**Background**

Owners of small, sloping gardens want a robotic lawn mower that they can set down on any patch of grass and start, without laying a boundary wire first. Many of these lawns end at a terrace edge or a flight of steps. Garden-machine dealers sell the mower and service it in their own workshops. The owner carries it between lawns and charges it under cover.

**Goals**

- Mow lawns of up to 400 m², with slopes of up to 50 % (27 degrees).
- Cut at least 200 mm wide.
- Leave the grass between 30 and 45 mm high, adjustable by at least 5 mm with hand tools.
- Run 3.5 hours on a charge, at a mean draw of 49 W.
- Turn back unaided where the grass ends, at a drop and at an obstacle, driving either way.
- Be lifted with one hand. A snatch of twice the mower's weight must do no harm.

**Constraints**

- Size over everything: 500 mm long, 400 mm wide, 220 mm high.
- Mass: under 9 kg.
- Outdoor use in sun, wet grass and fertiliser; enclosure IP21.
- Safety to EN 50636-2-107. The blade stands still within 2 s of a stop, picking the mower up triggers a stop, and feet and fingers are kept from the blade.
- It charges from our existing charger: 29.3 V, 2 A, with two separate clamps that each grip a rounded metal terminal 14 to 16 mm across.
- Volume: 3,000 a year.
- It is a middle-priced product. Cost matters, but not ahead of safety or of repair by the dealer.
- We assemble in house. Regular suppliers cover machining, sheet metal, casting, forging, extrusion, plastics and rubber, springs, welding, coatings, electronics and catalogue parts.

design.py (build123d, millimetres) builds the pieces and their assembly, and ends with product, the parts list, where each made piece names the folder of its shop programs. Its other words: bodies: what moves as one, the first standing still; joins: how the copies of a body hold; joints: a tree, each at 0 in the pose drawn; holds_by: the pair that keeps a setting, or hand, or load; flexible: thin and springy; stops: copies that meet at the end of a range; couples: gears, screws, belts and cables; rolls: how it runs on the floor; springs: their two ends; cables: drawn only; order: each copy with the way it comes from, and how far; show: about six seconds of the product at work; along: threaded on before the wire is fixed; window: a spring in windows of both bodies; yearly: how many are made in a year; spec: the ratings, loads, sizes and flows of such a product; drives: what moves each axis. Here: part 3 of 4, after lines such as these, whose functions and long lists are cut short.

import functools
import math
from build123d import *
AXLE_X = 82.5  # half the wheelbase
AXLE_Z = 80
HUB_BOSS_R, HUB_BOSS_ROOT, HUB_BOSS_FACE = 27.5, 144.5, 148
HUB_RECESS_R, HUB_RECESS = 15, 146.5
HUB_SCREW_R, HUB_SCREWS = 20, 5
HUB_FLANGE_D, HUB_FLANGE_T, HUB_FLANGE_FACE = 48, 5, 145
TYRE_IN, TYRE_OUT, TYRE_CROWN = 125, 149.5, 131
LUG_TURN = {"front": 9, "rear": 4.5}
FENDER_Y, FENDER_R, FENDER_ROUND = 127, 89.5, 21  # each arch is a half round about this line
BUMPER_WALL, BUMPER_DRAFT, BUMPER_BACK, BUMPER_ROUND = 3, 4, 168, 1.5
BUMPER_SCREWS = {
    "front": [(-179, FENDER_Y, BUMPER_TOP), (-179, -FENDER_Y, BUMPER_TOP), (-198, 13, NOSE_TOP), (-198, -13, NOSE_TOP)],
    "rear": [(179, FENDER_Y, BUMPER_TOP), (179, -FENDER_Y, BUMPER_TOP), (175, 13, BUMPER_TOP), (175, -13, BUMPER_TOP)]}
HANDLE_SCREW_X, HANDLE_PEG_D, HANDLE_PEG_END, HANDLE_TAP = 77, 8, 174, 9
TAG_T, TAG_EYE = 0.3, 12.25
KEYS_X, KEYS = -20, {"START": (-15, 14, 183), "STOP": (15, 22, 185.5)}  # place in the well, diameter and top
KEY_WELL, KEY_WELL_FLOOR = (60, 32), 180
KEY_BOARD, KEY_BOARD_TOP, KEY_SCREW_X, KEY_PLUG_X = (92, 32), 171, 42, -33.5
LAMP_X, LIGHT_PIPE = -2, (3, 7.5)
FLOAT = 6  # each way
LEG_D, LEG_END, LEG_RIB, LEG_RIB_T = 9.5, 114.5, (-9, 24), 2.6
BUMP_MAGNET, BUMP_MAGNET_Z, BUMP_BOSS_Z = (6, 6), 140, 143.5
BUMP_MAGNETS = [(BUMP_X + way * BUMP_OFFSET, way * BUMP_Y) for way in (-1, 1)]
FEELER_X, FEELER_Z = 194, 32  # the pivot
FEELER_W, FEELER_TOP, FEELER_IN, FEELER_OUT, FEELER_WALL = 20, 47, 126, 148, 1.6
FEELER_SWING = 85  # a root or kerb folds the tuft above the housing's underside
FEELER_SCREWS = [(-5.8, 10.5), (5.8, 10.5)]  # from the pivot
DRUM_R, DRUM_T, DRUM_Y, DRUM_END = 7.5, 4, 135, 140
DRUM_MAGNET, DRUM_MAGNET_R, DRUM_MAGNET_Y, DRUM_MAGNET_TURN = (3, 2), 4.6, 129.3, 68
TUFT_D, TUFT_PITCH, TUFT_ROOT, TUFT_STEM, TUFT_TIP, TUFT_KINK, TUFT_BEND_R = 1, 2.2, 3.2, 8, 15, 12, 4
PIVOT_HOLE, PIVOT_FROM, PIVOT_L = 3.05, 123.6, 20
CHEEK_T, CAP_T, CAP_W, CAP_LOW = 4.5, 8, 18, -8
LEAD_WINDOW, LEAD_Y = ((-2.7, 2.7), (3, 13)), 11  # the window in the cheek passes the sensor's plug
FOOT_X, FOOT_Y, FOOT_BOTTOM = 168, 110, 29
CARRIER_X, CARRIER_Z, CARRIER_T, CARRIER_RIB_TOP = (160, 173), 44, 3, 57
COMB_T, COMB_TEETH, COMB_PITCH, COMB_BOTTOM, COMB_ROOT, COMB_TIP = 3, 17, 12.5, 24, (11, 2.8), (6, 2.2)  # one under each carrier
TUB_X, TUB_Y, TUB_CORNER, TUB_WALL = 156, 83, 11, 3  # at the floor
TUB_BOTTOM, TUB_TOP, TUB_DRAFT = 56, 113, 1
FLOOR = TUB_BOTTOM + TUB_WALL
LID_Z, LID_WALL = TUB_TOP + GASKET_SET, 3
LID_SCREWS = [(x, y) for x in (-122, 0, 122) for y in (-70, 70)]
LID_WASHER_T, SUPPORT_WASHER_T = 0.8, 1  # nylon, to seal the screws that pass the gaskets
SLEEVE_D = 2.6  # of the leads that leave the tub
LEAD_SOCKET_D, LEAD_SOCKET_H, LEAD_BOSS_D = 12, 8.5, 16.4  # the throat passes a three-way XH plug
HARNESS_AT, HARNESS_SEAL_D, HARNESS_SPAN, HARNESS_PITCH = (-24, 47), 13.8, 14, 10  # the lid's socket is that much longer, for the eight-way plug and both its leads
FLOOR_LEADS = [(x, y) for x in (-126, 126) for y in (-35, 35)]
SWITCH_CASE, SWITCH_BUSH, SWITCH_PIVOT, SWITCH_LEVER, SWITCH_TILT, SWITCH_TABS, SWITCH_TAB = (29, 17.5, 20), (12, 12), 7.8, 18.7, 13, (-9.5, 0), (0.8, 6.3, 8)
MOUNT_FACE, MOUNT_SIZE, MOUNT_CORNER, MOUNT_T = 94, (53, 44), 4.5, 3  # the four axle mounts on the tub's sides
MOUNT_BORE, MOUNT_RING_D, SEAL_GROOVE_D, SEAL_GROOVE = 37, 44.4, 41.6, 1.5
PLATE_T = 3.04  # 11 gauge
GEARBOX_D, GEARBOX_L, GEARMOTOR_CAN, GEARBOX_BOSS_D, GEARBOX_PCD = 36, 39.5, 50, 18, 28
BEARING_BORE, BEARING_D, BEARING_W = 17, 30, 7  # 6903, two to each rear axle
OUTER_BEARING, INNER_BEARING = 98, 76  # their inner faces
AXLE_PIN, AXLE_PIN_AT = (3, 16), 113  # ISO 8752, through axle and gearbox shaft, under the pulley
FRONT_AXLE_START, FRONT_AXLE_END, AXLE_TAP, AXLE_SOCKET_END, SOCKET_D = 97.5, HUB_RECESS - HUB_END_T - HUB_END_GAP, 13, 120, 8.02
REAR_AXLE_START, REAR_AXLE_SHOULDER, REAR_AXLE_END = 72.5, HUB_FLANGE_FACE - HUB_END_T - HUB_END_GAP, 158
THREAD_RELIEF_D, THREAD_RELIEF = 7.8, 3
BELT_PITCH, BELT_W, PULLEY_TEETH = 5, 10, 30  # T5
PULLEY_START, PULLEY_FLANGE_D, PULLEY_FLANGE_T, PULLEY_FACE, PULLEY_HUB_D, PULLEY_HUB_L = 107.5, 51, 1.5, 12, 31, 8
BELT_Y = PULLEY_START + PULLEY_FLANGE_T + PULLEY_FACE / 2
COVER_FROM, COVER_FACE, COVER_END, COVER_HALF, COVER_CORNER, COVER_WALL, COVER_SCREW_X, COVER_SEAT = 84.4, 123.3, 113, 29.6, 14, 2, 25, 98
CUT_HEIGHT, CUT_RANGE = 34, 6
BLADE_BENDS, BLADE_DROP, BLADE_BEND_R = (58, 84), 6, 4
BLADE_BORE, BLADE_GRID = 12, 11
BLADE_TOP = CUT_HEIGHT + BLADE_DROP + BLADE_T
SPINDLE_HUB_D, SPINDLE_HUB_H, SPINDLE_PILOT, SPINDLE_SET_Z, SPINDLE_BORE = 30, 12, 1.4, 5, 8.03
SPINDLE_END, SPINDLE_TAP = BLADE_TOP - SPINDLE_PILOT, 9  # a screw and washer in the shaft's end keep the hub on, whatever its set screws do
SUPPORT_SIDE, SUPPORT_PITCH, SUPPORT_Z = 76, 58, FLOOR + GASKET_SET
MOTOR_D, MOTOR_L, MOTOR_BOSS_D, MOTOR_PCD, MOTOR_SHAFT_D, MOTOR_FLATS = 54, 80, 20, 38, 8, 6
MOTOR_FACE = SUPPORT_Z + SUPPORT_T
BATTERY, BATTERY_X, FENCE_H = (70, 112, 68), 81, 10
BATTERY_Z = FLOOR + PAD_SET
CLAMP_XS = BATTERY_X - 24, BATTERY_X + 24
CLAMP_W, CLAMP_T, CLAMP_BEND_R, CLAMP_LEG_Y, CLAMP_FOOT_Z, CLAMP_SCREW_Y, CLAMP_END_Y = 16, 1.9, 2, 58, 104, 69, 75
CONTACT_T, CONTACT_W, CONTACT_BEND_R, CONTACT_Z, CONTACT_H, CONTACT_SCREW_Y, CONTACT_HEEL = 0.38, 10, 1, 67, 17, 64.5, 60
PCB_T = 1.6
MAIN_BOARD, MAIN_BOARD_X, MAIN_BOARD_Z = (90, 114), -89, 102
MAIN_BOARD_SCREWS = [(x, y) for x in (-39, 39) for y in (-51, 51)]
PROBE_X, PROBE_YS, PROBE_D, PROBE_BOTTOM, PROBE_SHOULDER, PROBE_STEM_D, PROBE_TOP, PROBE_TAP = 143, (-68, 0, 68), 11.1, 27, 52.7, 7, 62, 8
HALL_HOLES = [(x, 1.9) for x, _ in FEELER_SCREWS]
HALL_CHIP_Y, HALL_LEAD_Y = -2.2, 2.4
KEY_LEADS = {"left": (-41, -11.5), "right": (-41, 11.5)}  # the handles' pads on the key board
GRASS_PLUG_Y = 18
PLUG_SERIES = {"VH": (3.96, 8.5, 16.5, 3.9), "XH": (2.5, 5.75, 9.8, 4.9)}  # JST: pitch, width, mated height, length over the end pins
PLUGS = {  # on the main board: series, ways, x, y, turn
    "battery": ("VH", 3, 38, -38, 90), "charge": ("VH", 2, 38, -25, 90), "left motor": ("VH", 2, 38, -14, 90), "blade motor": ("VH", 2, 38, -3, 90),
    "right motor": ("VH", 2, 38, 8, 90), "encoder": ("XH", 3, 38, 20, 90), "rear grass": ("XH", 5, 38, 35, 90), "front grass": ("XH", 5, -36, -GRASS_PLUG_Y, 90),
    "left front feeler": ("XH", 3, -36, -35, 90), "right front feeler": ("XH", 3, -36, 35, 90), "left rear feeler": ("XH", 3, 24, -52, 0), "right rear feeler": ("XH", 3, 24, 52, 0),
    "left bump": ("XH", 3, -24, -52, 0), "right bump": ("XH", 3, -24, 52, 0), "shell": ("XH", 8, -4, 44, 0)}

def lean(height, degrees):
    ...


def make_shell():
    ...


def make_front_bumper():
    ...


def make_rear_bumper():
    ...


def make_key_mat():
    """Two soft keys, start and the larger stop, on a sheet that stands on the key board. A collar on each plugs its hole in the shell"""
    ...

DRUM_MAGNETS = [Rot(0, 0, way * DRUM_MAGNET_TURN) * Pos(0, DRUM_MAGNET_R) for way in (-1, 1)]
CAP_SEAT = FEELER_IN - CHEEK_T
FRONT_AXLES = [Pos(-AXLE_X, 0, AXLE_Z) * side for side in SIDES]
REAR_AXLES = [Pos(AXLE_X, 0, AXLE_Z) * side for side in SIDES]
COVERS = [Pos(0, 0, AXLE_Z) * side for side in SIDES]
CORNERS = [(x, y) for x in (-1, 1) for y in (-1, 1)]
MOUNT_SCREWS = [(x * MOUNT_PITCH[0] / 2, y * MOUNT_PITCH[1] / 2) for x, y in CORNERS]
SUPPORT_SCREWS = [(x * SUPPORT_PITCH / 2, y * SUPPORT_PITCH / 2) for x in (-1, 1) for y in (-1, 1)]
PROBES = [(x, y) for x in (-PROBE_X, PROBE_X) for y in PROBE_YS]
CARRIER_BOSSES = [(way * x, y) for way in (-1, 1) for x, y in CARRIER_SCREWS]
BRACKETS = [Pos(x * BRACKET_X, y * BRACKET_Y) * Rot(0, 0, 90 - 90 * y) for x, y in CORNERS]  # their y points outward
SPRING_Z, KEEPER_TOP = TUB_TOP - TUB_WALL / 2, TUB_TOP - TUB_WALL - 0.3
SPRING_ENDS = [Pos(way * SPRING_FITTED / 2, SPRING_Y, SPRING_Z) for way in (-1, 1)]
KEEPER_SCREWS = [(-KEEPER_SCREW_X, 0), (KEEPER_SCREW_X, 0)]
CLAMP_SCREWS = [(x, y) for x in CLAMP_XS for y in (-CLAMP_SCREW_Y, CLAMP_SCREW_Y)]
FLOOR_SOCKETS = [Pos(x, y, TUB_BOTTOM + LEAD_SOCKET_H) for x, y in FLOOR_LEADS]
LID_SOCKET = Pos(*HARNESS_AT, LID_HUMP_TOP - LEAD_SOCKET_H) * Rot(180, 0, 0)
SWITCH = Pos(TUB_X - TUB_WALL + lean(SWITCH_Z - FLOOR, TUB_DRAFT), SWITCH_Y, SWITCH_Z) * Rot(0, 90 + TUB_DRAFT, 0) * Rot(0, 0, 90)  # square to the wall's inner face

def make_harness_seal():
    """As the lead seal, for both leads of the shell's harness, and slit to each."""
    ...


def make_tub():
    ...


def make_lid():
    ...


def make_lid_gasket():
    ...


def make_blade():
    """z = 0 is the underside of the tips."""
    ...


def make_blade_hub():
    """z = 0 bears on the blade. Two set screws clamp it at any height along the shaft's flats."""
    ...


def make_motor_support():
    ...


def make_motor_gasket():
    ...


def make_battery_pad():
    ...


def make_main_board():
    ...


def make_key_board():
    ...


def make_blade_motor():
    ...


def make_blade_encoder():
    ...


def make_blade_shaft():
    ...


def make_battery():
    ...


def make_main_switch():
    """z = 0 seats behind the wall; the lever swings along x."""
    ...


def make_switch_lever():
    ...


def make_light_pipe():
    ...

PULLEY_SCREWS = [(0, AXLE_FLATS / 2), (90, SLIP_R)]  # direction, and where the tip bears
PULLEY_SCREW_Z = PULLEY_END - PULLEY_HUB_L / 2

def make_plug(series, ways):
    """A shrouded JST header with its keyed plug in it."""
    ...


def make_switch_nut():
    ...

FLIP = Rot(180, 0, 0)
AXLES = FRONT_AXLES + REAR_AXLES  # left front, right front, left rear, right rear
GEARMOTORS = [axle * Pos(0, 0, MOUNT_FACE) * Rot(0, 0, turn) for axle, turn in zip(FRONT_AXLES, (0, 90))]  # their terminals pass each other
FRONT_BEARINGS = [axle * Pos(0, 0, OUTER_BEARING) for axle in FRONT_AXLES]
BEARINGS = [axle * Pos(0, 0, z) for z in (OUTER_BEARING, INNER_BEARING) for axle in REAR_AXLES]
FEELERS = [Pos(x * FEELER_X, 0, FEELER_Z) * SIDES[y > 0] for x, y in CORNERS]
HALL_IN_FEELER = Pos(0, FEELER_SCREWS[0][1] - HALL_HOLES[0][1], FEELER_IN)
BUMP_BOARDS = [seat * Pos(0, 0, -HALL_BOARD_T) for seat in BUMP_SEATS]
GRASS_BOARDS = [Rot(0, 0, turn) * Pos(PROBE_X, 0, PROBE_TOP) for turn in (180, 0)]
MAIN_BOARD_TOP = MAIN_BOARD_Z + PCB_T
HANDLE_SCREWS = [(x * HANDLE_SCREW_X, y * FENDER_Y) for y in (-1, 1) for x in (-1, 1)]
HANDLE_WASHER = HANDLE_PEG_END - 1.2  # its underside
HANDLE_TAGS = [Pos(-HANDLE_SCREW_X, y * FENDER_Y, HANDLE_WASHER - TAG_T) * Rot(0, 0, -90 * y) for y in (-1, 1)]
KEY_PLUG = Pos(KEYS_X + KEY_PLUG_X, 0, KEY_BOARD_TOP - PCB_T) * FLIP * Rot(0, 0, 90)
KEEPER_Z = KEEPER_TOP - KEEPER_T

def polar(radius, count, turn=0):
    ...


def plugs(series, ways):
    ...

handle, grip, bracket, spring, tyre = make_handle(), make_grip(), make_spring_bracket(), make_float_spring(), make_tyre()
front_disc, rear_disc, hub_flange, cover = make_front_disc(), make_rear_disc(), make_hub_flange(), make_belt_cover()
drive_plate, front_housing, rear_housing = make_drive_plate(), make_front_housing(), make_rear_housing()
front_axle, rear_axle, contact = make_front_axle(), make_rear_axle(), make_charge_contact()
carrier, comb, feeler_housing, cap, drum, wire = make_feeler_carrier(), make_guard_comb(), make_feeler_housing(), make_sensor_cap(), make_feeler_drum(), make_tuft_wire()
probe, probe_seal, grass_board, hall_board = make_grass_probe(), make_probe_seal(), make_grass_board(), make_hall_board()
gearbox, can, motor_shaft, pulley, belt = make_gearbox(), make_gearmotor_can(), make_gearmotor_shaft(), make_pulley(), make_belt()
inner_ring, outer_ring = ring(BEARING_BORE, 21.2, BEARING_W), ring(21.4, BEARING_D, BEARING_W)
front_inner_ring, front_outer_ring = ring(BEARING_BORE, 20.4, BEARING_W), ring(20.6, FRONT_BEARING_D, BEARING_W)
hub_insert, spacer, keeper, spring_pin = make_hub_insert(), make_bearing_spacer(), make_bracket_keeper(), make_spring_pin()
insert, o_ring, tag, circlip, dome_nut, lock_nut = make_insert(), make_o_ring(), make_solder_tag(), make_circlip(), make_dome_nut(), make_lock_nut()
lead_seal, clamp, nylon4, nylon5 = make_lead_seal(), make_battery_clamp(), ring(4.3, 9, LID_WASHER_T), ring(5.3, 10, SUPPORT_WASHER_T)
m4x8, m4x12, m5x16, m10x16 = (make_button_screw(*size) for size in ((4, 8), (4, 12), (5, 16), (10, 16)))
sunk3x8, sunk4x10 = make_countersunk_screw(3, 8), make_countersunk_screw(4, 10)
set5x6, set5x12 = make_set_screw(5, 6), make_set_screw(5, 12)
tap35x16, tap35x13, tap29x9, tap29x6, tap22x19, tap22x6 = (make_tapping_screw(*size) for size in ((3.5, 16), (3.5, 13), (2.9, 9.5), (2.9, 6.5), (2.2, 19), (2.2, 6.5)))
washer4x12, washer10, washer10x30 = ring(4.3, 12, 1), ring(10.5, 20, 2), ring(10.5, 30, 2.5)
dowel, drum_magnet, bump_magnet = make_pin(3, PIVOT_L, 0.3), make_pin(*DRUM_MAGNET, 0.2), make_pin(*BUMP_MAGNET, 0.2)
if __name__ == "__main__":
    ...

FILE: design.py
    vh2, vh3, xh3, xh5, xh8 = (make_plug(*size) for size in (("VH", 2), ("VH", 3), ("XH", 3), ("XH", 5), ("XH", 8)))
    along_x = Rot(0, 90, 0)
    assembly = Compound(children=[
        Location() * make_tub(),  # Tub-1
        Location() * make_lid(),  # Lid-1
        Pos(0, 0, TUB_TOP) * make_lid_gasket(),  # Lid gasket-1
        *[Pos(x, y, LID_Z + LID_WALL) * nylon4 for x, y in LID_SCREWS],  # Lid washer
        *[Pos(x, y, LID_Z + LID_WALL + LID_WASHER_T) * tap35x13 for x, y in LID_SCREWS],  # Lid screw
        *[place * lead_seal for place in FLOOR_SOCKETS],  # Lead seal
        LID_SOCKET * make_harness_seal(),  # Harness seal-1
        SWITCH * make_main_switch(),  # Main switch-1
        SWITCH * Pos(0, 0, SWITCH_PIVOT) * Rot(0, -SWITCH_TILT, 0) * make_switch_lever(),  # Switch lever-1
        SWITCH * Pos(0, 0, TUB_WALL + 0.05) * make_switch_nut(),  # Switch nut-1
        *[axle * Pos(x, y, MOUNT_FACE) * insert for axle in AXLES for x, y in MOUNT_SCREWS],  # Insert
        *[place * Pos(0, 0, LEG_END) * FLIP * insert for place in BRACKETS],  # Insert
        *[place * gearbox for place in GEARMOTORS],  # Gearbox
        *[place * can for place in GEARMOTORS],  # Wheel motor
        *[axle * Pos(0, 0, MOUNT_FACE) * motor_shaft for axle in FRONT_AXLES],  # Gearbox shaft
        *[axle * Pos(0, 0, MOUNT_FACE) * drive_plate for axle in FRONT_AXLES],  # Drive plate
        *[axle * Pos(0, 0, MOUNT_FACE + PLATE_T) * at * sunk3x8 for axle in FRONT_AXLES for at in polar(GEARBOX_PCD / 2, 4)],  # Gearbox screw
        *[axle * front_housing for axle in FRONT_AXLES],  # Front housing
        *[axle * rear_housing for axle in REAR_AXLES],  # Rear housing
        *[axle * Pos(0, 0, MOUNT_FACE - SEAL_GROOVE / 2) * o_ring for axle in AXLES],  # Mount O-ring
        *[axle * Pos(x, y, MOUNT_FACE + MOUNT_T + PLATE_T * (k < 2)) * m4x12 for k, axle in enumerate(AXLES) for x, y in MOUNT_SCREWS],  # Mount screw
        *[place * front_outer_ring for place in FRONT_BEARINGS],  # Front bearing outer ring
        *[place * front_inner_ring for place in FRONT_BEARINGS],  # Front bearing inner ring
        *[place * outer_ring for place in BEARINGS],  # Bearing outer ring
        *[place * inner_ring for place in BEARINGS],  # Bearing inner ring
        *[axle * front_axle for axle in FRONT_AXLES],  # Front axle
        *[axle * Pos(-AXLE_PIN[1] / 2, 0, AXLE_PIN_AT) * along_x * spring_pin for axle in FRONT_AXLES],  # Axle pin
        *[axle * rear_axle for axle in REAR_AXLES],  # Rear axle
        *[axle * Pos(0, 0, INNER_BEARING + BEARING_W) * spacer for axle in REAR_AXLES],  # Bearing spacer
        *[axle * Pos(0, 0, INNER_BEARING - 1) * circlip for axle in REAR_AXLES],  # Circlip
        *[axle * pulley for axle in AXLES],  # Pulley
        *[axle * Rot(0, 0, turn) * Pos(tip + 6, 0, PULLEY_SCREW_Z) * along_x * set5x6 for axle in AXLES for turn, tip in PULLEY_SCREWS],  # Pulley set screw
        *[place * Pos(0, 0, BELT_Y - BELT_W / 2) * belt for place in COVERS],  # Belt
        *[place * cover for place in COVERS],  # Belt cover
        *[place * Pos(x, 0, COVER_SEAT + COVER_WALL) * tap35x13 for place in COVERS for x in (-COVER_SCREW_X, COVER_SCREW_X)],  # Cover screw
        *[axle * front_disc for axle in FRONT_AXLES],  # Front disc
        *[axle * hub_insert for axle in FRONT_AXLES],  # Hub insert
        *[axle * Pos(0, 0, HUB_RECESS) * washer10 for axle in FRONT_AXLES],  # Wheel washer
        *[axle * Pos(0, 0, HUB_RECESS + 2) * m10x16 for axle in FRONT_AXLES],  # Wheel screw
        *[axle * rear_disc for axle in REAR_AXLES],  # Rear disc
        *[axle * hub_flange for axle in REAR_AXLES],  # Hub flange
        *[axle * Pos(0, 0, HUB_BOSS_FACE) * at * sunk3x8 for axle in REAR_AXLES for at in polar(HUB_SCREW_R, HUB_SCREWS)],  # Hub screw
        *[axle * Pos(0, 0, HUB_FLANGE_FACE) * washer10x30 for axle in REAR_AXLES],  # Knob washer
        *[axle * Pos(0, 0, HUB_FLANGE_FACE + 2.5) * Rot(0, 0, 30) * dome_nut for axle in REAR_AXLES],  # Charging knob
        *[axle * Rot(0, 0, LUG_TURN["front" if k < 2 else "rear"]) * tyre for k, axle in enumerate(AXLES)],  # Tyre
        *[Location((AXLE_X, 0, CONTACT_Z), (0, 0, turn)) * contact for turn in (180, 0)],  # Charge contact
        *[Pos(AXLE_X, y, CONTACT_Z + CONTACT_T) * tap29x9 for y in (-CONTACT_SCREW_Y, CONTACT_SCREW_Y)],  # Contact screw
        Pos(0, 0, FLOOR) * make_motor_gasket(),  # Motor gasket-1
        Pos(0, 0, SUPPORT_Z) * make_motor_support(),  # Motor support-1
        *[Pos(x, y, TUB_BOTTOM) * nylon5 for x, y in SUPPORT_SCREWS],  # Support washer
        *[Pos(x, y, TUB_BOTTOM) * FLIP * m5x16 for x, y in SUPPORT_SCREWS],  # Support screw
        *[Pos(x, y, MOTOR_FACE) * lock_nut for x, y in SUPPORT_SCREWS],  # Support nut
        Pos(0, 0, MOTOR_FACE) * make_blade_motor(),  # Blade motor-1
        Pos(0, 0, MOTOR_FACE) * make_blade_encoder(),  # Blade encoder-1
        Pos(0, 0, MOTOR_FACE) * make_blade_shaft(),  # Blade shaft-1
        *[Pos(0, 0, SUPPORT_Z) * at * FLIP * sunk4x10 for at in polar(MOTOR_PCD / 2, 4)],  # Motor screw
        Pos(0, 0, BLADE_TOP) * make_blade_hub(),  # Blade hub-1
        *[Pos(0, 0, BLADE_TOP + SPINDLE_SET_Z) * at * along_x * set5x12 for at in polar(MOTOR_FLATS / 2 + 12, 2, 45)],  # Height screw
        Pos(0, 0, SPINDLE_END) * FLIP * washer4x12,  # Spindle washer-1
        Pos(0, 0, SPINDLE_END - 1) * FLIP * m4x8,  # Spindle screw-1
        Pos(0, 0, CUT_HEIGHT) * make_blade(),  # Blade-1
        *[Pos(0, 0, CUT_HEIGHT + BLADE_DROP) * at * FLIP * m4x8 for at in polar(BLADE_GRID, 4)],  # Blade screw
        Pos(BATTERY_X, 0, FLOOR) * make_battery_pad(),  # Battery pad-1
        Pos(BATTERY_X, 0, BATTERY_Z) * make_battery(),  # Battery-1
        *[Pos(x, 0, CLAMP_FOOT_Z) * clamp for x in CLAMP_XS],  # Battery clamp
        *[Pos(x, y, CLAMP_FOOT_Z + CLAMP_T) * tap35x13 for x, y in CLAMP_SCREWS],  # Clamp screw
        Pos(MAIN_BOARD_X, 0, MAIN_BOARD_Z) * make_main_board(),  # Main board-1
        *[Pos(MAIN_BOARD_X + x, y, MAIN_BOARD_TOP) * tap35x13 for x, y in MAIN_BOARD_SCREWS],  # Board screw
        *[place * vh3 for place in plugs("VH", 3)],  # Battery plug
        *[place * vh2 for place in plugs("VH", 2)],  # Power plug
        *[place * xh3 for place in plugs("XH", 3)],  # Sensor plug
        *[place * xh5 for place in plugs("XH", 5)],  # Grass plug
        *[place * Pos(0, GRASS_PLUG_Y, PCB_T) * Rot(0, 0, 90) * xh5 for place in GRASS_BOARDS],  # Grass plug
        *[place * xh8 for place in [*plugs("XH", 8), KEY_PLUG]],  # Shell plug
        *[Pos(x, y) * probe for x, y in PROBES],  # Grass probe
        *[Pos(x, y, PROBE_SHOULDER) * probe_seal for x, y in PROBES],  # Probe seal
        *[place * grass_board for place in GRASS_BOARDS],  # Grass board
        *[Pos(x, y, PROBE_TOP + PCB_T) * m4x8 for x, y in PROBES],  # Probe screw
        *[Rot(0, 0, turn) * carrier for turn in (180, 0)],  # Feeler carrier
        *[Rot(0, 0, turn) * comb for turn in (180, 0)],  # Guard comb
        *[Pos(x, y, CARRIER_Z - COMB_T) * FLIP * tap35x16 for x, y in CARRIER_BOSSES],  # Comb screw
        *[place * feeler_housing for place in FEELERS],  # Feeler housing
        *[place * cap for place in FEELERS],  # Sensor cap
        *[place * Pos(x, y, CAP_SEAT - CAP_T) * FLIP * tap22x19 for place in FEELERS for x, y in FEELER_SCREWS],  # Feeler screw
        *[place * Pos(0, 0, PIVOT_FROM) * dowel for place in FEELERS],  # Feeler pin
        *[place * drum for place in FEELERS],  # Feeler drum
        *[place * at * Pos(0, 0, DRUM_MAGNET_Y) * drum_magnet for place in FEELERS for at in DRUM_MAGNETS],  # Feeler magnet
        *[place * Location((k * TUFT_PITCH, -TUFT_ROOT, DRUM_Y), (-90, 0, 90 * k - 90)) * wire for place in FEELERS for k in (-1, 0, 1)],  # Tuft wire
        *[place * HALL_IN_FEELER * hall_board for place in FEELERS],  # Hall board
        *[place * hall_board for place in BUMP_BOARDS],  # Hall board
        *[place * Pos(x, y) * FLIP * tap22x6 for place in BUMP_BOARDS for x, y in HALL_HOLES],  # Hall screw
        *[place * SPRING_ENDS[0] * along_x * spring for place in BRACKETS],  # Float spring
        *[place * bracket for place in BRACKETS],  # Spring bracket
        *[place * Pos(0, 0, KEEPER_Z) * keeper for place in BRACKETS],  # Bracket keeper
        *[place * Pos(x, y, KEEPER_Z) * FLIP * tap29x6 for place in BRACKETS for x, y in KEEPER_SCREWS],  # Keeper screw
        *[place * Pos(0, 0, KEEPER_Z) * FLIP * m4x12 for place in BRACKETS],  # Bracket screw
        Location() * make_shell(),  # Shell-1
        Location() * make_front_bumper(),  # Front bumper-1
        Location() * make_rear_bumper(),  # Rear bumper-1
        *[Pos(x, y, z - BUMPER_WALL) * FLIP * tap35x13 for end in BUMPER_SCREWS.values() for x, y, z in end],  # Bumper screw
        *[Pos(0, y) * handle for y in (-FENDER_Y, FENDER_Y)],  # Handle
        *[Pos(0, y) * grip for y in (-FENDER_Y, FENDER_Y)],  # Grip
        *[Pos(x, y, HANDLE_WASHER) * washer4x12 for x, y in HANDLE_SCREWS],  # Handle washer
        *[place * tag for place in HANDLE_TAGS],  # Solder tag
        *[Pos(x, y, HANDLE_WASHER - TAG_T * (x < 0)) * FLIP * m4x8 for x, y in HANDLE_SCREWS],  # Handle screw

        *[Pos(x, y, BUMP_MAGNET_Z) * bump_magnet for x, y in BUMP_MAGNETS],  # Bump magnet
        Pos(KEYS_X, 0) * make_key_mat(),  # Key mat-1
        Pos(KEYS_X + LAMP_X, 0, KEY_WELL_FLOOR) * make_light_pipe(),  # Light pipe-1
        Pos(KEYS_X, 0, KEY_BOARD_TOP - PCB_T) * make_key_board(),  # Key board-1
        *[Pos(KEYS_X + x, 0, KEY_BOARD_TOP - PCB_T) * FLIP * tap29x9 for x in (-KEY_SCREW_X, KEY_SCREW_X)],  # Key screw
    ])


# ---------------------------------------------------------------- product


def copies(name, first, last=None):
    """The copies from first to last; with one number, that many from the first."""
    return [f"{name}-{k}" for k in (range(first, last + 1) if last else range(1, first + 1))]


def share(name, each, k):
    """The copies of the k-th of several places that have the same number each."""
    return copies(name, each * (k - 1) + 1, each * k)


def made(name, material, finish, **more):
    return {name: {"folder": name.lower().replace(" ", "_"), "material": material, "finish": finish, **more}}


def thread(d, pitch, start, end, male=False):
    return {"male": male, "d": d, "pitch": pitch, "from": list(start), "to": list(end)}


def tapped(d, pitch, places, z0, z1):
    return [thread(d, pitch, (at * Pos(0, 0, z0)).position, (at * Pos(0, 0, z1)).position) for at in places]


def put(names, way, travel, **more):
    return {"put": [names] if isinstance(names, str) else names, "from": list(way), "travel": travel, **more}


def first(*names):
    return {"put": list(names)}


def group(name, *steps):
    return {"group": name, "steps": list(steps)}


def lead(d, colour, *points, body="chassis", leaves=0, bundle=0, aside=0, turn=0):
    """A cable along corner points, each rounded to over three diameters. After so many points it leaves its body for the chassis.
    As one core of a bundle of that diameter, it lies so far aside, at this turn about the bundle's middle."""
    points = [Vector(p) for p in points]
    ways = [(b - a).normalized() for a, b in zip(points, points[1:])]
    off = Plane((0, 0, 0), z_dir=ways[0]).x_dir.rotate(Axis((0, 0, 0), ways[0]), turn) * aside
    stops = [(0, points[0] + off, ways[0])]
    for k, (p, a, b) in enumerate(zip(points[1:], ways, ways[1:]), 1):
        reach = lean(3.2 * max(bundle, d), a.get_angle(b) / 2)
        stops.append((k, p - a * reach + off, a))
        off = off.rotate(Axis((0, 0, 0), a.cross(b)), a.get_angle(b))
        stops.append((k, p + b * reach + off, b))
    stops.append((len(ways), points[-1] + off, ways[-1]))
    stops = [s for s, before in zip(stops, [None, *stops]) if not before or (s[1] - before[1]).length > 0.3]
    return {"d": d, "finish": f"{colour} plastic", "through": [["chassis" if leaves and k >= leaves else body, [round(v, 2) for v in p], [round(v, 3) for v in way]] for k, p, way in stops]}


def sensor_lead(*points, bundle=2):
    """Three cores side by side: supply, return and signal."""
    return [lead(0.9, colour, *points, bundle=bundle, aside=0.55, turn=120 * k) for k, colour in enumerate(("brown", "black", "grey"))]


def into(plug, over, pin=0.0):
    """The last two points of a cable that comes down into a plug of the main board."""
    series, _, x, y, _ = PLUGS[plug]
    y += pin * PLUG_SERIES[series][0]
    return [(MAIN_BOARD_X + x, y, over), (MAIN_BOARD_X + x, y, MAIN_BOARD_TOP + PLUG_SERIES[series][2])]


def battery_wire(pin, d, colour):
    over, plug = into("battery", 128, pin)
    return lead(d, colour, (BATTERY_X - BATTERY[0] / 2, over[1], 118), (20, over[1], 118), (-20, *over[1:]), over, plug)


def switch_wires():
    """The battery's plus runs through the main switch, on push-on tabs."""
    (x, y0, z), (_, y1, _) = ((SWITCH * Pos(tab, SWITCH_TAB[1] / 2, -SWITCH_CASE[2] - 0.7 * SWITCH_TAB[2])).position for tab in SWITCH_TABS)
    over, plug = into("battery", 128, -1)
    return [lead(2.2, "red", (BATTERY_X + BATTERY[0] / 2, y1, 98), (x, y1, 98), (x, y1, z)),
            lead(2.2, "red", (x, y0, z), (x, y0, 98), (x, -60.5, 98), (24, -60.5, 98), (-20, *over[1:]), over, plug)]


def feeler_lead(x, y):
    """Its sleeve runs from the sensor's cap over the carrier's outer rib and along its channel, and ends just inside the tub's seal."""
    z, channel, floor, over = FEELER_Z + LEAD_Y, sum(CARRIER_X) / 2, CARRIER_Z + CARRIER_T + 1.5, CARRIER_RIB_TOP + 2.2
    (gx, gy), cross = FLOOR_LEADS[-1], FOOT_Y - 14
    outside = [(FEELER_X, FEELER_IN, z), (FEELER_X, FOOT_Y, z), (FEELER_X, cross, over), (channel, cross, over), (channel, cross - 26, floor), (channel, gy, floor), (gx, gy, floor)]
    inside = [(gx, gy, 74), (142, gy, 92), (142, gy, 124)] if x < 0 else [(gx, gy, 92), (gx, 60.5, 92), (-6, 60.5, 92), (-46, 54, 122)]
    at_corner = lambda points: [(x * a, y * b, c) for a, b, c in points]
    plug = into(f"{'left' if y < 0 else 'right'} {'front' if x < 0 else 'rear'} feeler", inside[-1][2])
    return [*sensor_lead(*at_corner(outside + inside), *plug, bundle=SLEEVE_D), lead(SLEEVE_D, "black", *at_corner([*outside, (gx, gy, TUB_BOTTOM + LEAD_SOCKET_H + 2)]))]


def bump_lead(board, way, plug):
    """With a loop that lets the lid rise over 100, to pull its plug."""
    start, z = (board * Pos(0, HALL_LEAD_Y)).position, 127.5
    over, end = into(plug, z)
    return sensor_lead(start, (start.X, start.Y, z), (0, way * 57, z), (-132, way * 57, z), (-132, way * 27, z), (over[0], way * 27, z), over, end)


def grass_leads(pin, colour):
    """To each grass board, one of two leads that run side by side: its supply, and its three signals."""
    y, top, z = GRASS_PLUG_Y - pin * PLUG_SERIES["XH"][0], PROBE_TOP + PCB_T + PLUG_SERIES["XH"][2], 99 + 1.5 * pin
    return [lead(2.2, colour, (-PROBE_X, -y, top), (-PROBE_X, -y, 84), (-140, -y, 100), (-140, -y, 124), *into("front grass", 124, pin)),
            lead(2.2, colour, (PROBE_X, y, top), (PROBE_X, y, z), (PROBE_X, 60.5, z), (24, 60.5, z), (-20, 40 + 2.5 * pin, 124), *into("rear grass", 124, pin))]


def shell_lead(way, colour):
    """One of the harness's two four-core leads, plugged at both ends. One loop lets the shell, and one the lid, rise over 100 to pull a plug."""
    (_, _, px, py, _), x = PLUGS["shell"], KEYS_X + KEY_PLUG_X
    gx, gy, px = HARNESS_AT[0] - way * HARNESS_PITCH / 2, HARNESS_AT[1], MAIN_BOARD_X + px - 5 * way
    y, z, loop, low, high, back, turn = 5 * way, 149.6 - 1.6 * way, -104 + 2 * way, 120 + 1.5 * way, 133, -68 + 2 * way, -8 - 2 * way
    inside = [(gx, gy, low), (gx - 14, gy + 1.5 * way, low), (back, gy + 1.5 * way, high), (back, turn, high), (px, turn, high), (px, py, high), (px, py, MAIN_BOARD_TOP + PLUG_SERIES["XH"][2])]
    return lead(SLEEVE_D, colour, (x, y, KEY_BOARD_TOP - PCB_T - PLUG_SERIES["XH"][2]), (x, y, z), (loop, y, z), (loop, gy, z), (gx, gy, z), *inside, body="shell", leaves=3)


def handle_lead(tag, side):
    eye, (x, y), z = (tag * Pos(TAG_EYE, 0)).position, KEY_LEADS[side], 160.5
    return lead(1.2, "white", eye, (eye.X, eye.Y, z), (eye.X + 4, eye.Y / 2, z), (KEYS_X + x, 3 * y, z), (KEYS_X + x, y, z), (KEYS_X + x, y, KEY_BOARD_TOP - PCB_T), body="shell")


def wheel_body(k):
    side, rear = (k - 1) % 2 + 1, k > 2
    common = [f"Pulley-{k}", *share("Pulley set screw", 2, k), f"Tyre-{k}"]
    if rear:
        names = ("Rear axle", "Bearing spacer", "Bearing inner ring", "Circlip", "Rear disc", "Hub flange", "Knob washer", "Charging knob")
        return common + [f"{name}-{side}" for name in names] + share("Hub screw", HUB_SCREWS, side) + [f"Bearing inner ring-{k}"]
    return common + [f"{name}-{side}" for name in ("Gearbox shaft", "Front axle", "Front bearing inner ring", "Axle pin", "Front disc", "Hub insert", "Wheel washer", "Wheel screw")]


def bearing(k, name="Bearing"):
    return [f"{name} outer ring-{k}", f"{name} inner ring-{k}"]


def along_switch(way, bush):
    """Square to the wall over so much of the bush, then along the lever."""
    return [list(Plane(at).z_dir * way * length) for at, length in ((SWITCH, bush), (SWITCH * Rot(0, -SWITCH_TILT, 0), SWITCH_LEVER + 3))]


def drive_steps(k):
    """One side's gearmotor, free axle and belt. Each bearing is pushed by the ring that is being fitted, the last by both at once.
    The rear housing's screws are run in loose, and tightened when the axle has been pulled back against the belt."""
    side, out = ("left", (0, -1, 0)) if k == 1 else ("right", (0, 1, 0))
    back, across = (0, -out[1], 0), (-out[1], 0, 0)
    return [
        put(share("Insert", 4, k) + share("Insert", 4, k + 2), out, 10),
        group(f"{side} front bearing", first(f"Front housing-{k}"), put(bearing(k, "Front bearing"), back, 12), put(f"Front axle-{k}", out, 15)),
        group(f"{side} drive", first(f"Gearbox-{k}", f"Wheel motor-{k}", f"Gearbox shaft-{k}"), put(f"Drive plate-{k}", out, 30), put(share("Gearbox screw", 4, k), out, 12),
              put(f"@{side} front bearing", out, 30), put(f"Axle pin-{k}", across, 20), put(f"Mount O-ring-{k}", back, 100)),
        put(f"@{side} drive", out, 110), put(share("Mount screw", 4, k), out, 15),
        group(f"{side} free axle", first(f"Rear axle-{k}"), put(bearing(k), back, 35), put(f"Rear housing-{k}", back, 35), put(f"Bearing spacer-{k}", back, 30),
              put(bearing(k + 2), back, 12), put(f"Circlip-{k}", back, 6), put(f"Mount O-ring-{k + 2}", back, 25)),
        put(f"@{side} free axle", out, 40), put(share("Mount screw", 4, k + 2), out, 15),
        group(f"{side} belt", first(f"Pulley-{k}", f"Pulley-{k + 2}"), {"put": [f"Belt-{k}"], "in_place": "wound"}),  # the endless belt is laid round both loose pulleys
        put(f"@{side} belt", out, 60),
        put([f"Pulley set screw-{2 * n}" for n in (k, k + 2)], UP, 12), put([f"Pulley set screw-{2 * n - 1}" for n in (k, k + 2)], across, 12),
        put(f"Belt cover-{k}", out, 85), put(share("Cover screw", 2, k), out, 40)]


def wheel_steps(k):
    side, out = ("left", (0, -1, 0)) if k == 1 else ("right", (0, 1, 0))
    back = (0, -out[1], 0)
    return [
        group(f"{side} front wheel", first(f"Hub insert-{k}"), put(f"Front disc-{k}", out, 25), put(f"Tyre-{k}", back, 30)),  # the disc is moulded round its insert
        put(f"@{side} front wheel", out, 40), put(f"Wheel washer-{k}", out, 10), put(f"Wheel screw-{k}", out, 22),
        group(f"{side} rear wheel", first(f"Rear disc-{k}"), put(f"Tyre-{k + 2}", back, 30), put(f"Hub flange-{k}", back, 25), put(share("Hub screw", HUB_SCREWS, k), out, 12)),
        put(f"@{side} rear wheel", out, 45), put(f"Knob washer-{k}", out, 18), put(f"Charging knob-{k}", out, 16)]


def carrier_steps(end):
    drums, steps = [], [first(f"Feeler carrier-{end}")]
    for k in (2 * end - 1, 2 * end):
        out, back = ((0, way * CORNERS[k - 1][1], 0) for way in (1, -1))
        drums.append(group(f"feeler {k}", first(f"Feeler drum-{k}"), put(share("Feeler magnet", 2, k), back, 10), put(share("Tuft wire", 3, k), DOWN, 8)))
        steps += [put(f"Feeler pin-{k}", out, 6), put(f"Hall board-{k}", out, 25), put(f"@feeler {k}", out, 25), put(f"Feeler housing-{k}", out, 25),
                  put(f"Sensor cap-{k}", back, 12), put(share("Feeler screw", 2, k), back, 22)]
    return [*drums, group(f"carrier {end}", *steps), put(f"@carrier {end}", DOWN, 50)]


UP, DOWN = (0, 0, 1), (0, 0, -1)
WHEELS = ["left front wheel", "right front wheel", "left rear wheel", "right rear wheel"]
FEELER_NAMES = ["left front feeler", "right front feeler", "left rear feeler", "right rear feeler"]
GEARMOTOR = "planetary gear motor 36 mm, brushed, 24 V, 139:1, 32 rpm, 3 N m, 0.9 A, ball-bearing shaft for 200 N with a 3 mm cross hole"
BLADE_MOTOR = "brushed DC motor 54 mm, 24 V, 60 W, 4000 rpm, ball bearings, Hall encoder, shaft end tapped M4"
MAIN_SWITCH = "sealed toggle switch, IP67 bush M12 with panel seal, on-off, 15 A at 30 V DC"
LOCKED = "with locking patch"
MAIN_PLUGS = ["Battery plug-1", *copies("Power plug", 4), *copies("Sensor plug", 7), *copies("Grass plug", 2), "Shell plug-1"]
TERMINAL_Z, MOTOR_TOP = AXLE_Z - 18, MOTOR_FACE + MOTOR_L
SHELL_SLIDE = {"at": [0, 0, SPRING_Z], "axis": [1, 0, 0]}

product = {
    "name": "Four-wheel-drive robotic lawn mower",
    "yearly": 3000,
    "pieces": {
        **made("Shell", "ASA", "#0b6a55 plastic"),
        **made("Front bumper", "ASA", "#58585a plastic"),
        **made("Rear bumper", "ASA", "#58585a plastic"),
        **made("Handle", "aluminium A380", "polished aluminium", threads=tapped(4, 0.7, [Pos(x, 0) for x in (-HANDLE_SCREW_X, HANDLE_SCREW_X)], HANDLE_PEG_END, HANDLE_PEG_END + HANDLE_TAP)),
        **made("Grip", "ASA", "black plastic"),
        **made("Key mat", "silicone", "#c0281e rubber"),
        **made("Spring bracket", "acetal (POM)", "black plastic"),
        **made("Bracket keeper", "galvanised steel DX51D", "zinc steel"),
        **made("Float spring", "stainless spring steel 301", "stainless steel"),
        **made("Tub", "PA6-GF30", "black plastic"),
        **made("Lid", "ASA", "black plastic"),
        **made("Lid gasket", "foam", "black foam"),
        **made("Lead seal", "rubber EPDM", "black rubber"),
        **made("Harness seal", "rubber EPDM", "black rubber"),
        **made("Guard comb", "PA6-GF30", "black plastic"),
        **made("Belt cover", "ASA", "black plastic"),
        **made("Drive plate", "mild steel S235", "zinc steel"),
        **made("Front housing", "aluminium A380", "aluminium"),
        **made("Rear housing", "PBT-GF30", "black plastic"),
        **made("Bearing spacer", "aluminium 6061-T6", "aluminium"),
        **made("Front axle", "stainless steel 303", "stainless steel", threads=[thread(10, 1.5, (0, 0, FRONT_AXLE_END), (0, 0, FRONT_AXLE_END - AXLE_TAP))]),
        **made("Rear axle", "stainless steel 303", "stainless steel", threads=[thread(10, 1.5, (0, 0, REAR_AXLE_END), (0, 0, REAR_AXLE_SHOULDER + THREAD_RELIEF), True)]),
        **made("Front disc", "PA6-GF30", "#3a3a3d plastic"),
        **made("Hub insert", "aluminium A380", "aluminium"),
        **made("Rear disc", "PA6-GF30", "#3a3a3d plastic"),
        **made("Hub flange", "aluminium A380", "aluminium", threads=tapped(3, 0.5, polar(HUB_SCREW_R, HUB_SCREWS), HUB_FLANGE_FACE, HUB_FLANGE_FACE - HUB_FLANGE_T)),
        **made("Tyre", "rubber NR", "black rubber"),
        **made("Charge contact", "phosphor bronze", "phosphor bronze", flexible=True),
        **made("Motor support", "aluminium 5052-H32", "aluminium"),
        **made("Motor gasket", "foam", "black foam"),
        **made("Blade hub", "aluminium 6061-T6", "aluminium", threads=tapped(4, 0.7, polar(BLADE_GRID, 4), 0, SPINDLE_HUB_H)
               + tapped(5, 0.8, [Pos(0, 0, SPINDLE_SET_Z) * at * Rot(0, 90, 0) for at in polar(0, 2, 45)], SPINDLE_HUB_D / 2, MOTOR_SHAFT_D / 2)),
        **made("Blade", "stainless steel 420", "stainless steel"),
        **made("Battery pad", "foam", "black foam"),
        **made("Battery clamp", "galvanised steel DX51D", "zinc steel"),
        **made("Grass probe", "aluminium 6061-T6", "#3a3a3d anodised aluminium", threads=tapped(4, 0.7, [Location()], PROBE_TOP, PROBE_TOP - PROBE_TAP)),
        **made("Probe seal", "rubber EPDM", "black rubber"),
        **made("Feeler carrier", "PA6-GF30", "black plastic"),
        **made("Feeler housing", "ASA", "#2a2a2c plastic"),
        **made("Sensor cap", "ASA", "#9a9a9c plastic"),
        **made("Feeler drum", "ASA", "black plastic"),
        **made("Tuft wire", "stainless spring steel 301", "stainless steel", flexible=True),
        **made("Main board", "FR4", "green"),
        **made("Grass board", "FR4", "green"),
        **made("Hall board", "FR4", "green"),
        **made("Key board", "FR4", "green"),
        "Gearbox": {"bought": GEARMOTOR, "material": "steel and zinc", "finish": "steel", "grams": 182, "threads": tapped(3, 0.5, polar(GEARBOX_PCD / 2, 4), 0, -7)},
        "Wheel motor": {"bought": GEARMOTOR, "material": "zinc steel", "finish": "grey zinc steel", "grams": 190},
        "Gearbox shaft": {"bought": GEARMOTOR, "material": "steel C45", "finish": "steel", "grams": 12},
        "Blade motor": {"bought": BLADE_MOTOR, "material": "steel", "finish": "black paint", "grams": 760, "threads": tapped(4, 0.7, polar(MOTOR_PCD / 2, 4), 0, 8)},
        "Blade encoder": {"bought": BLADE_MOTOR, "material": "PA6", "finish": "black plastic", "grams": 12},
        "Blade shaft": {"bought": BLADE_MOTOR, "material": "stainless steel 420", "finish": "steel", "grams": 14,
                        "threads": tapped(4, 0.7, [Pos(0, 0, SPINDLE_END - MOTOR_FACE)], 0, SPINDLE_TAP)},
        "Main switch": {"bought": MAIN_SWITCH, "material": "brass and thermoset plastic", "finish": "black plastic", "grams": 19, "threads": [thread(SWITCH_BUSH[0], 1, (0, 0, 0.5), (0, 0, SWITCH_BUSH[1]), True)]},
        "Switch lever": {"bought": MAIN_SWITCH, "material": "brass", "finish": "chrome", "grams": 5.5},
        "Switch nut": {"bought": "panel nut M12 x 1, 14 across flats", "material": "brass", "finish": "nickel plated", "grams": 1.2, "threads": [thread(SWITCH_BUSH[0], 1, (0, 0, 0), (0, 0, 2.5))]},
        "Light pipe": {"bought": "light pipe 3 x 7.5, with a flange", "material": "PC", "finish": "clear", "grams": 0.08},
        "Axle pin": {"bought": "slotted spring pin ISO 8752 3 x 16, heavy duty, 6.32 kN", "material": "spring steel", "finish": "oiled spring steel", "grams": 0.528, "flexible": True},
        "Battery": {"bought": "lithium-ion battery pack 25.9 V 10.5 Ah, 7S3P 18650 of 3.5 Ah, with protection circuit and thermistor", "material": "PVC", "finish": "#1f5fbf plastic", "grams": 1260},
        "Pulley": {"bought": "timing pulley T5, 30 teeth, 10 mm belt, 23 long, supplied bored to 17 and tapped for two M5", "material": "aluminium 6061", "finish": "aluminium", "grams": 69,
                   "threads": tapped(5, 0.8, [Location((0, 0, PULLEY_SCREW_Z), (0, 0, turn)) * Rot(0, 90, 0) for turn, _ in PULLEY_SCREWS], PULLEY_HUB_D / 2, BEARING_BORE / 2)},
        "Belt": {"bought": "timing belt T5, 10 wide, endless, 480 long, 96 teeth", "material": "rubber", "finish": "black rubber", "grams": 11.5, "flexible": True},
        **{name: {"bought": f"JST {kind}-way connector, keyed header with plug", "material": "PA6 and tinned brass", "finish": "white plastic", "grams": grams}
           for name, kind, grams in (("Battery plug", "VH 10 A 3", 2.4), ("Power plug", "VH 10 A 2", 1.7), ("Sensor plug", "XH 3", 0.6), ("Grass plug", "XH 5", 0.9), ("Shell plug", "XH 8", 1.4))},
        "Solder tag": {"bought": "solder tag M4, straight", "material": "brass, tinned", "finish": "tinned", "grams": 0.15},
        "Circlip": {"bought": "shaft circlip DIN 471 17 x 1, groove 16.2 x 1.1", "material": "spring steel", "finish": "blackened spring steel", "grams": 0.83, "flexible": True},
        "Knob washer": {"bought": "large or penny washer ISO7093 M10, 30 x 2.5, zinc steel", "material": "mild steel", "finish": "zinc steel", "grams": 12.17},
        **{name: {"bought": "large or penny washer ISO7093 M4, 12 x 1, zinc steel", "material": "mild steel", "finish": "zinc steel", "grams": 0.77} for name in ("Handle washer", "Spindle washer")},
        **{f"Front bearing {name} ring": {"bought": "sealed double-row angular contact ball bearing 3803 2RS, 17 x 26 x 7", "material": "bearing steel 100Cr6", "finish": "steel", "grams": grams}
           for name, grams in (("outer", 7), ("inner", 4))},
        **{f"Bearing {name} ring": {"bought": "sealed ball bearing 6903 2RS, 17 x 30 x 7", "material": "bearing steel 100Cr6", "finish": "steel", "grams": grams} for name, grams in (("outer", 12), ("inner", 6))},
        "Charging knob": {"bought": f"DIN1587 M10 {LOCKED}", "finish": "chrome"},
        "Feeler pin": {"bought": "ISO2338 3x20 A4, not magnetic", "material": "stainless steel 316", "finish": "stainless steel"},
        "Feeler screw": {"bought": "TAPPING 2.2x19 A4, not magnetic", "material": "stainless steel 316", "finish": "stainless steel"},
        **{name: {"bought": f"{size} A2 {LOCKED}", "material": "stainless steel 304", "finish": "stainless steel"} for size, names in {
            "ISO7380 M4x8": ["Blade screw", "Spindle screw", "Probe screw", "Handle screw"], "ISO7380 M4x12": ["Mount screw", "Bracket screw"], "ISO7380 M10x16": ["Wheel screw"],
            "ISO10642 M3x8": ["Gearbox screw", "Hub screw"], "ISO10642 M4x10": ["Motor screw"],
            "ISO4026 M5x6": ["Pulley set screw"], "ISO4026 M5x12": ["Height screw"]}.items() for name in names},
        **{name: {"bought": f"{size} A2", "material": "stainless steel 304", "finish": "stainless steel"} for size, names in {
            "ISO7089 M10": ["Wheel washer"], "ISO7380 M5x16": ["Support screw"], "TAPPING 3.5x13": ["Lid screw", "Cover screw", "Clamp screw", "Board screw", "Bumper screw"],
            "TAPPING 3.5x16": ["Comb screw"], "TAPPING 2.9x9.5": ["Contact screw", "Key screw"], "TAPPING 2.9x6.5": ["Keeper screw"], "TAPPING 2.2x6.5": ["Hall screw"]}.items() for name in names},
        **{name: {"bought": size} for name, size in {
            "Mount O-ring": "ORING 37x2", "Insert": "INSERT M4x6", "Support nut": "ISO7040 M5", "Lid washer": "NYLON M4", "Support washer": "NYLON M5",
            "Feeler magnet": "MAGNET 3x2", "Bump magnet": "MAGNET 6x6"}.items()},
    },
    "bodies": {
        "chassis": ["Tub-1"],
        **{name: wheel_body(k) for k, name in enumerate(WHEELS, 1)},
        "main switch": ["Switch lever-1"],
        "spindle": ["Blade shaft-1", "Spindle washer-1", "Spindle screw-1"],
        "cutter": ["Blade hub-1", "Blade-1", *copies("Height screw", 2), *copies("Blade screw", 4)],
        "shell": ["Shell-1", "Front bumper-1", "Rear bumper-1", "Key mat-1", "Light pipe-1", "Key board-1", "Shell plug-2", *copies("Bumper screw", 8), *copies("Keeper screw", 8), *copies("Insert", 17, 20),
                  *(c for name in ("Handle", "Grip", "Solder tag", "Bump magnet", "Key screw") for c in copies(name, 2)),
                  *(c for name in ("Handle washer", "Handle screw", "Spring bracket", "Bracket keeper", "Bracket screw") for c in copies(name, 4))],
        **{name: [f"Feeler drum-{k}", *share("Feeler magnet", 2, k), *share("Tuft wire", 3, k)] for k, name in enumerate(FEELER_NAMES, 1)},
    },
    "joins": [
        *([insert, "Tub-1", "press"] for insert in copies("Insert", 16)),
        *([insert, "Shell-1", "press"] for insert in copies("Insert", 17, 20)),
        *([f"{name} {ring_name} ring-{k}", f"{end} {piece}-{(k - 1) % 2 + 1}", "press"]
          for name, end, count in (("Front bearing", "Front", 2), ("Bearing", "Rear", 4)) for k in range(1, count + 1) for ring_name, piece in (("outer", "housing"), ("inner", "axle"))),
        *([f"Axle pin-{k}", f"{name}-{k}", "press"] for k in (1, 2) for name in ("Front axle", "Gearbox shaft")),
        *([f"Front disc-{k}", f"Hub insert-{k}", "overmould"] for k in (1, 2)),
        *([f"Tyre-{k}", disc, "press"] for k, disc in enumerate(copies("Front disc", 2) + copies("Rear disc", 2), 1)),
        *([f"Grip-{k}", f"Handle-{k}", "glue"] for k in (1, 2)),
        *([magnet, "Shell-1", "glue"] for magnet in copies("Bump magnet", 2)),
        ["Battery pad-1", "Tub-1", "glue"],
        ["Key mat-1", "Shell-1", "press"],
        ["Light pipe-1", "Shell-1", "glue"],
        *([seal, "Tub-1", "press"] for seal in copies("Lead seal", 4)),
        ["Harness seal-1", "Lid-1", "press"],
        *([f"Circlip-{k}", f"Rear axle-{k}", "snap"] for k in (1, 2)),
        *([magnet, f"Feeler drum-{k}", "glue"] for k in range(1, 5) for magnet in share("Feeler magnet", 2, k)),
        *([wire, f"Feeler drum-{k}", "glue"] for k in range(1, 5) for wire in share("Tuft wire", 3, k)),
        *([plug, "Main board-1", "solder"] for plug in MAIN_PLUGS),
        *([f"Grass plug-{k + 2}", f"Grass board-{k}", "solder"] for k in (1, 2)),
        ["Shell plug-2", "Key board-1", "solder"],
    ],
    "joints": [
        *({"name": name, "type": "hinge", "on": "chassis", "moves": name, "at": [x * AXLE_X, y * (TYRE_IN + TYRE_OUT) / 2, AXLE_Z], "axis": [0, -1, 0]} for name, (x, y) in zip(WHEELS, CORNERS)),
        {"name": "blade", "type": "hinge", "on": "chassis", "moves": "spindle", "at": [0, 0, MOTOR_FACE], "axis": [0, 0, 1]},
        {"name": "cutting height", "type": "slide", "on": "spindle", "moves": "cutter", "at": [0, 0, BLADE_TOP], "axis": [0, 0, 1], "range": [0, CUT_RANGE], "holds_by": ["Height screw-1", "Blade shaft-1"]},
        {"name": "main switch", "type": "hinge", "on": "chassis", "moves": "main switch", "at": list((SWITCH * Pos(0, 0, SWITCH_PIVOT)).position), "axis": list(Plane(SWITCH).y_dir),
         "range": [0, 2 * SWITCH_TILT], "holds_by": ["Switch lever-1", "Main switch-1"]},
        {"name": "shell float", "type": "slide", "on": "chassis", "moves": "shell", **SHELL_SLIDE, "range": [-FLOAT, FLOAT]},
        # The grass drags each tuft aside; over an edge it falls back by its weight
        *({"name": name, "type": "hinge", "on": "chassis", "moves": name, "at": [x * FEELER_X, y * DRUM_Y, FEELER_Z], "axis": [0, -1, 0], "range": [-FEELER_SWING, FEELER_SWING], "holds_by": "load"}
          for name, (x, y) in zip(FEELER_NAMES, CORNERS)),
    ],
    "stops": [
        *({"joint": "cutting height", "at": at, "between": ["Height screw-1", "Blade shaft-1"]} for at in (0, CUT_RANGE)),
        *({"joint": "shell float", "at": at, "between": ["Spring bracket-1", "Tub-1"]} for at in (-FLOAT, FLOAT)),
        *({"joint": name, "at": way * FEELER_SWING, "between": [f"Tuft wire-{3 * k - 1 - way * y}", f"Feeler housing-{k}"]} for k, (name, (_, y)) in enumerate(zip(FEELER_NAMES, CORNERS), 1) for way in (-1, 1)),
    ],
    "couples": [{"follows": WHEELS[k + 1], "drive": WHEELS[k - 1], "between": [f"Pulley-{k + 2}", f"Pulley-{k}"], "belt": f"Belt-{k}"} for k in (1, 2)],
    "drives": [  # 32 rpm on the 160 wheels is 16 m/min
        *({"joint": WHEELS[k - 1], "by": [f"Gearbox-{k}", f"Gearbox shaft-{k}"], "rated": 3, "peak": 6, "speed": 192} for k in (1, 2)),
        {"joint": "blade", "by": ["Blade motor-1", "Blade shaft-1"], "rated": 0.14, "peak": 0.3, "speed": 24000}],
    "rolls": {"along": [-1, 0, 0], "wheels": [[name, f"Tyre-{k}"] for k, name in enumerate(WHEELS, 1)]},
    "springs": [{"copy": f"Float spring-{k}", "from": ["chassis", list((place * SPRING_ENDS[0]).position)], "to": ["shell", list((place * SPRING_ENDS[1]).position)], "window": True}
                for k, place in enumerate(BRACKETS, 1)],
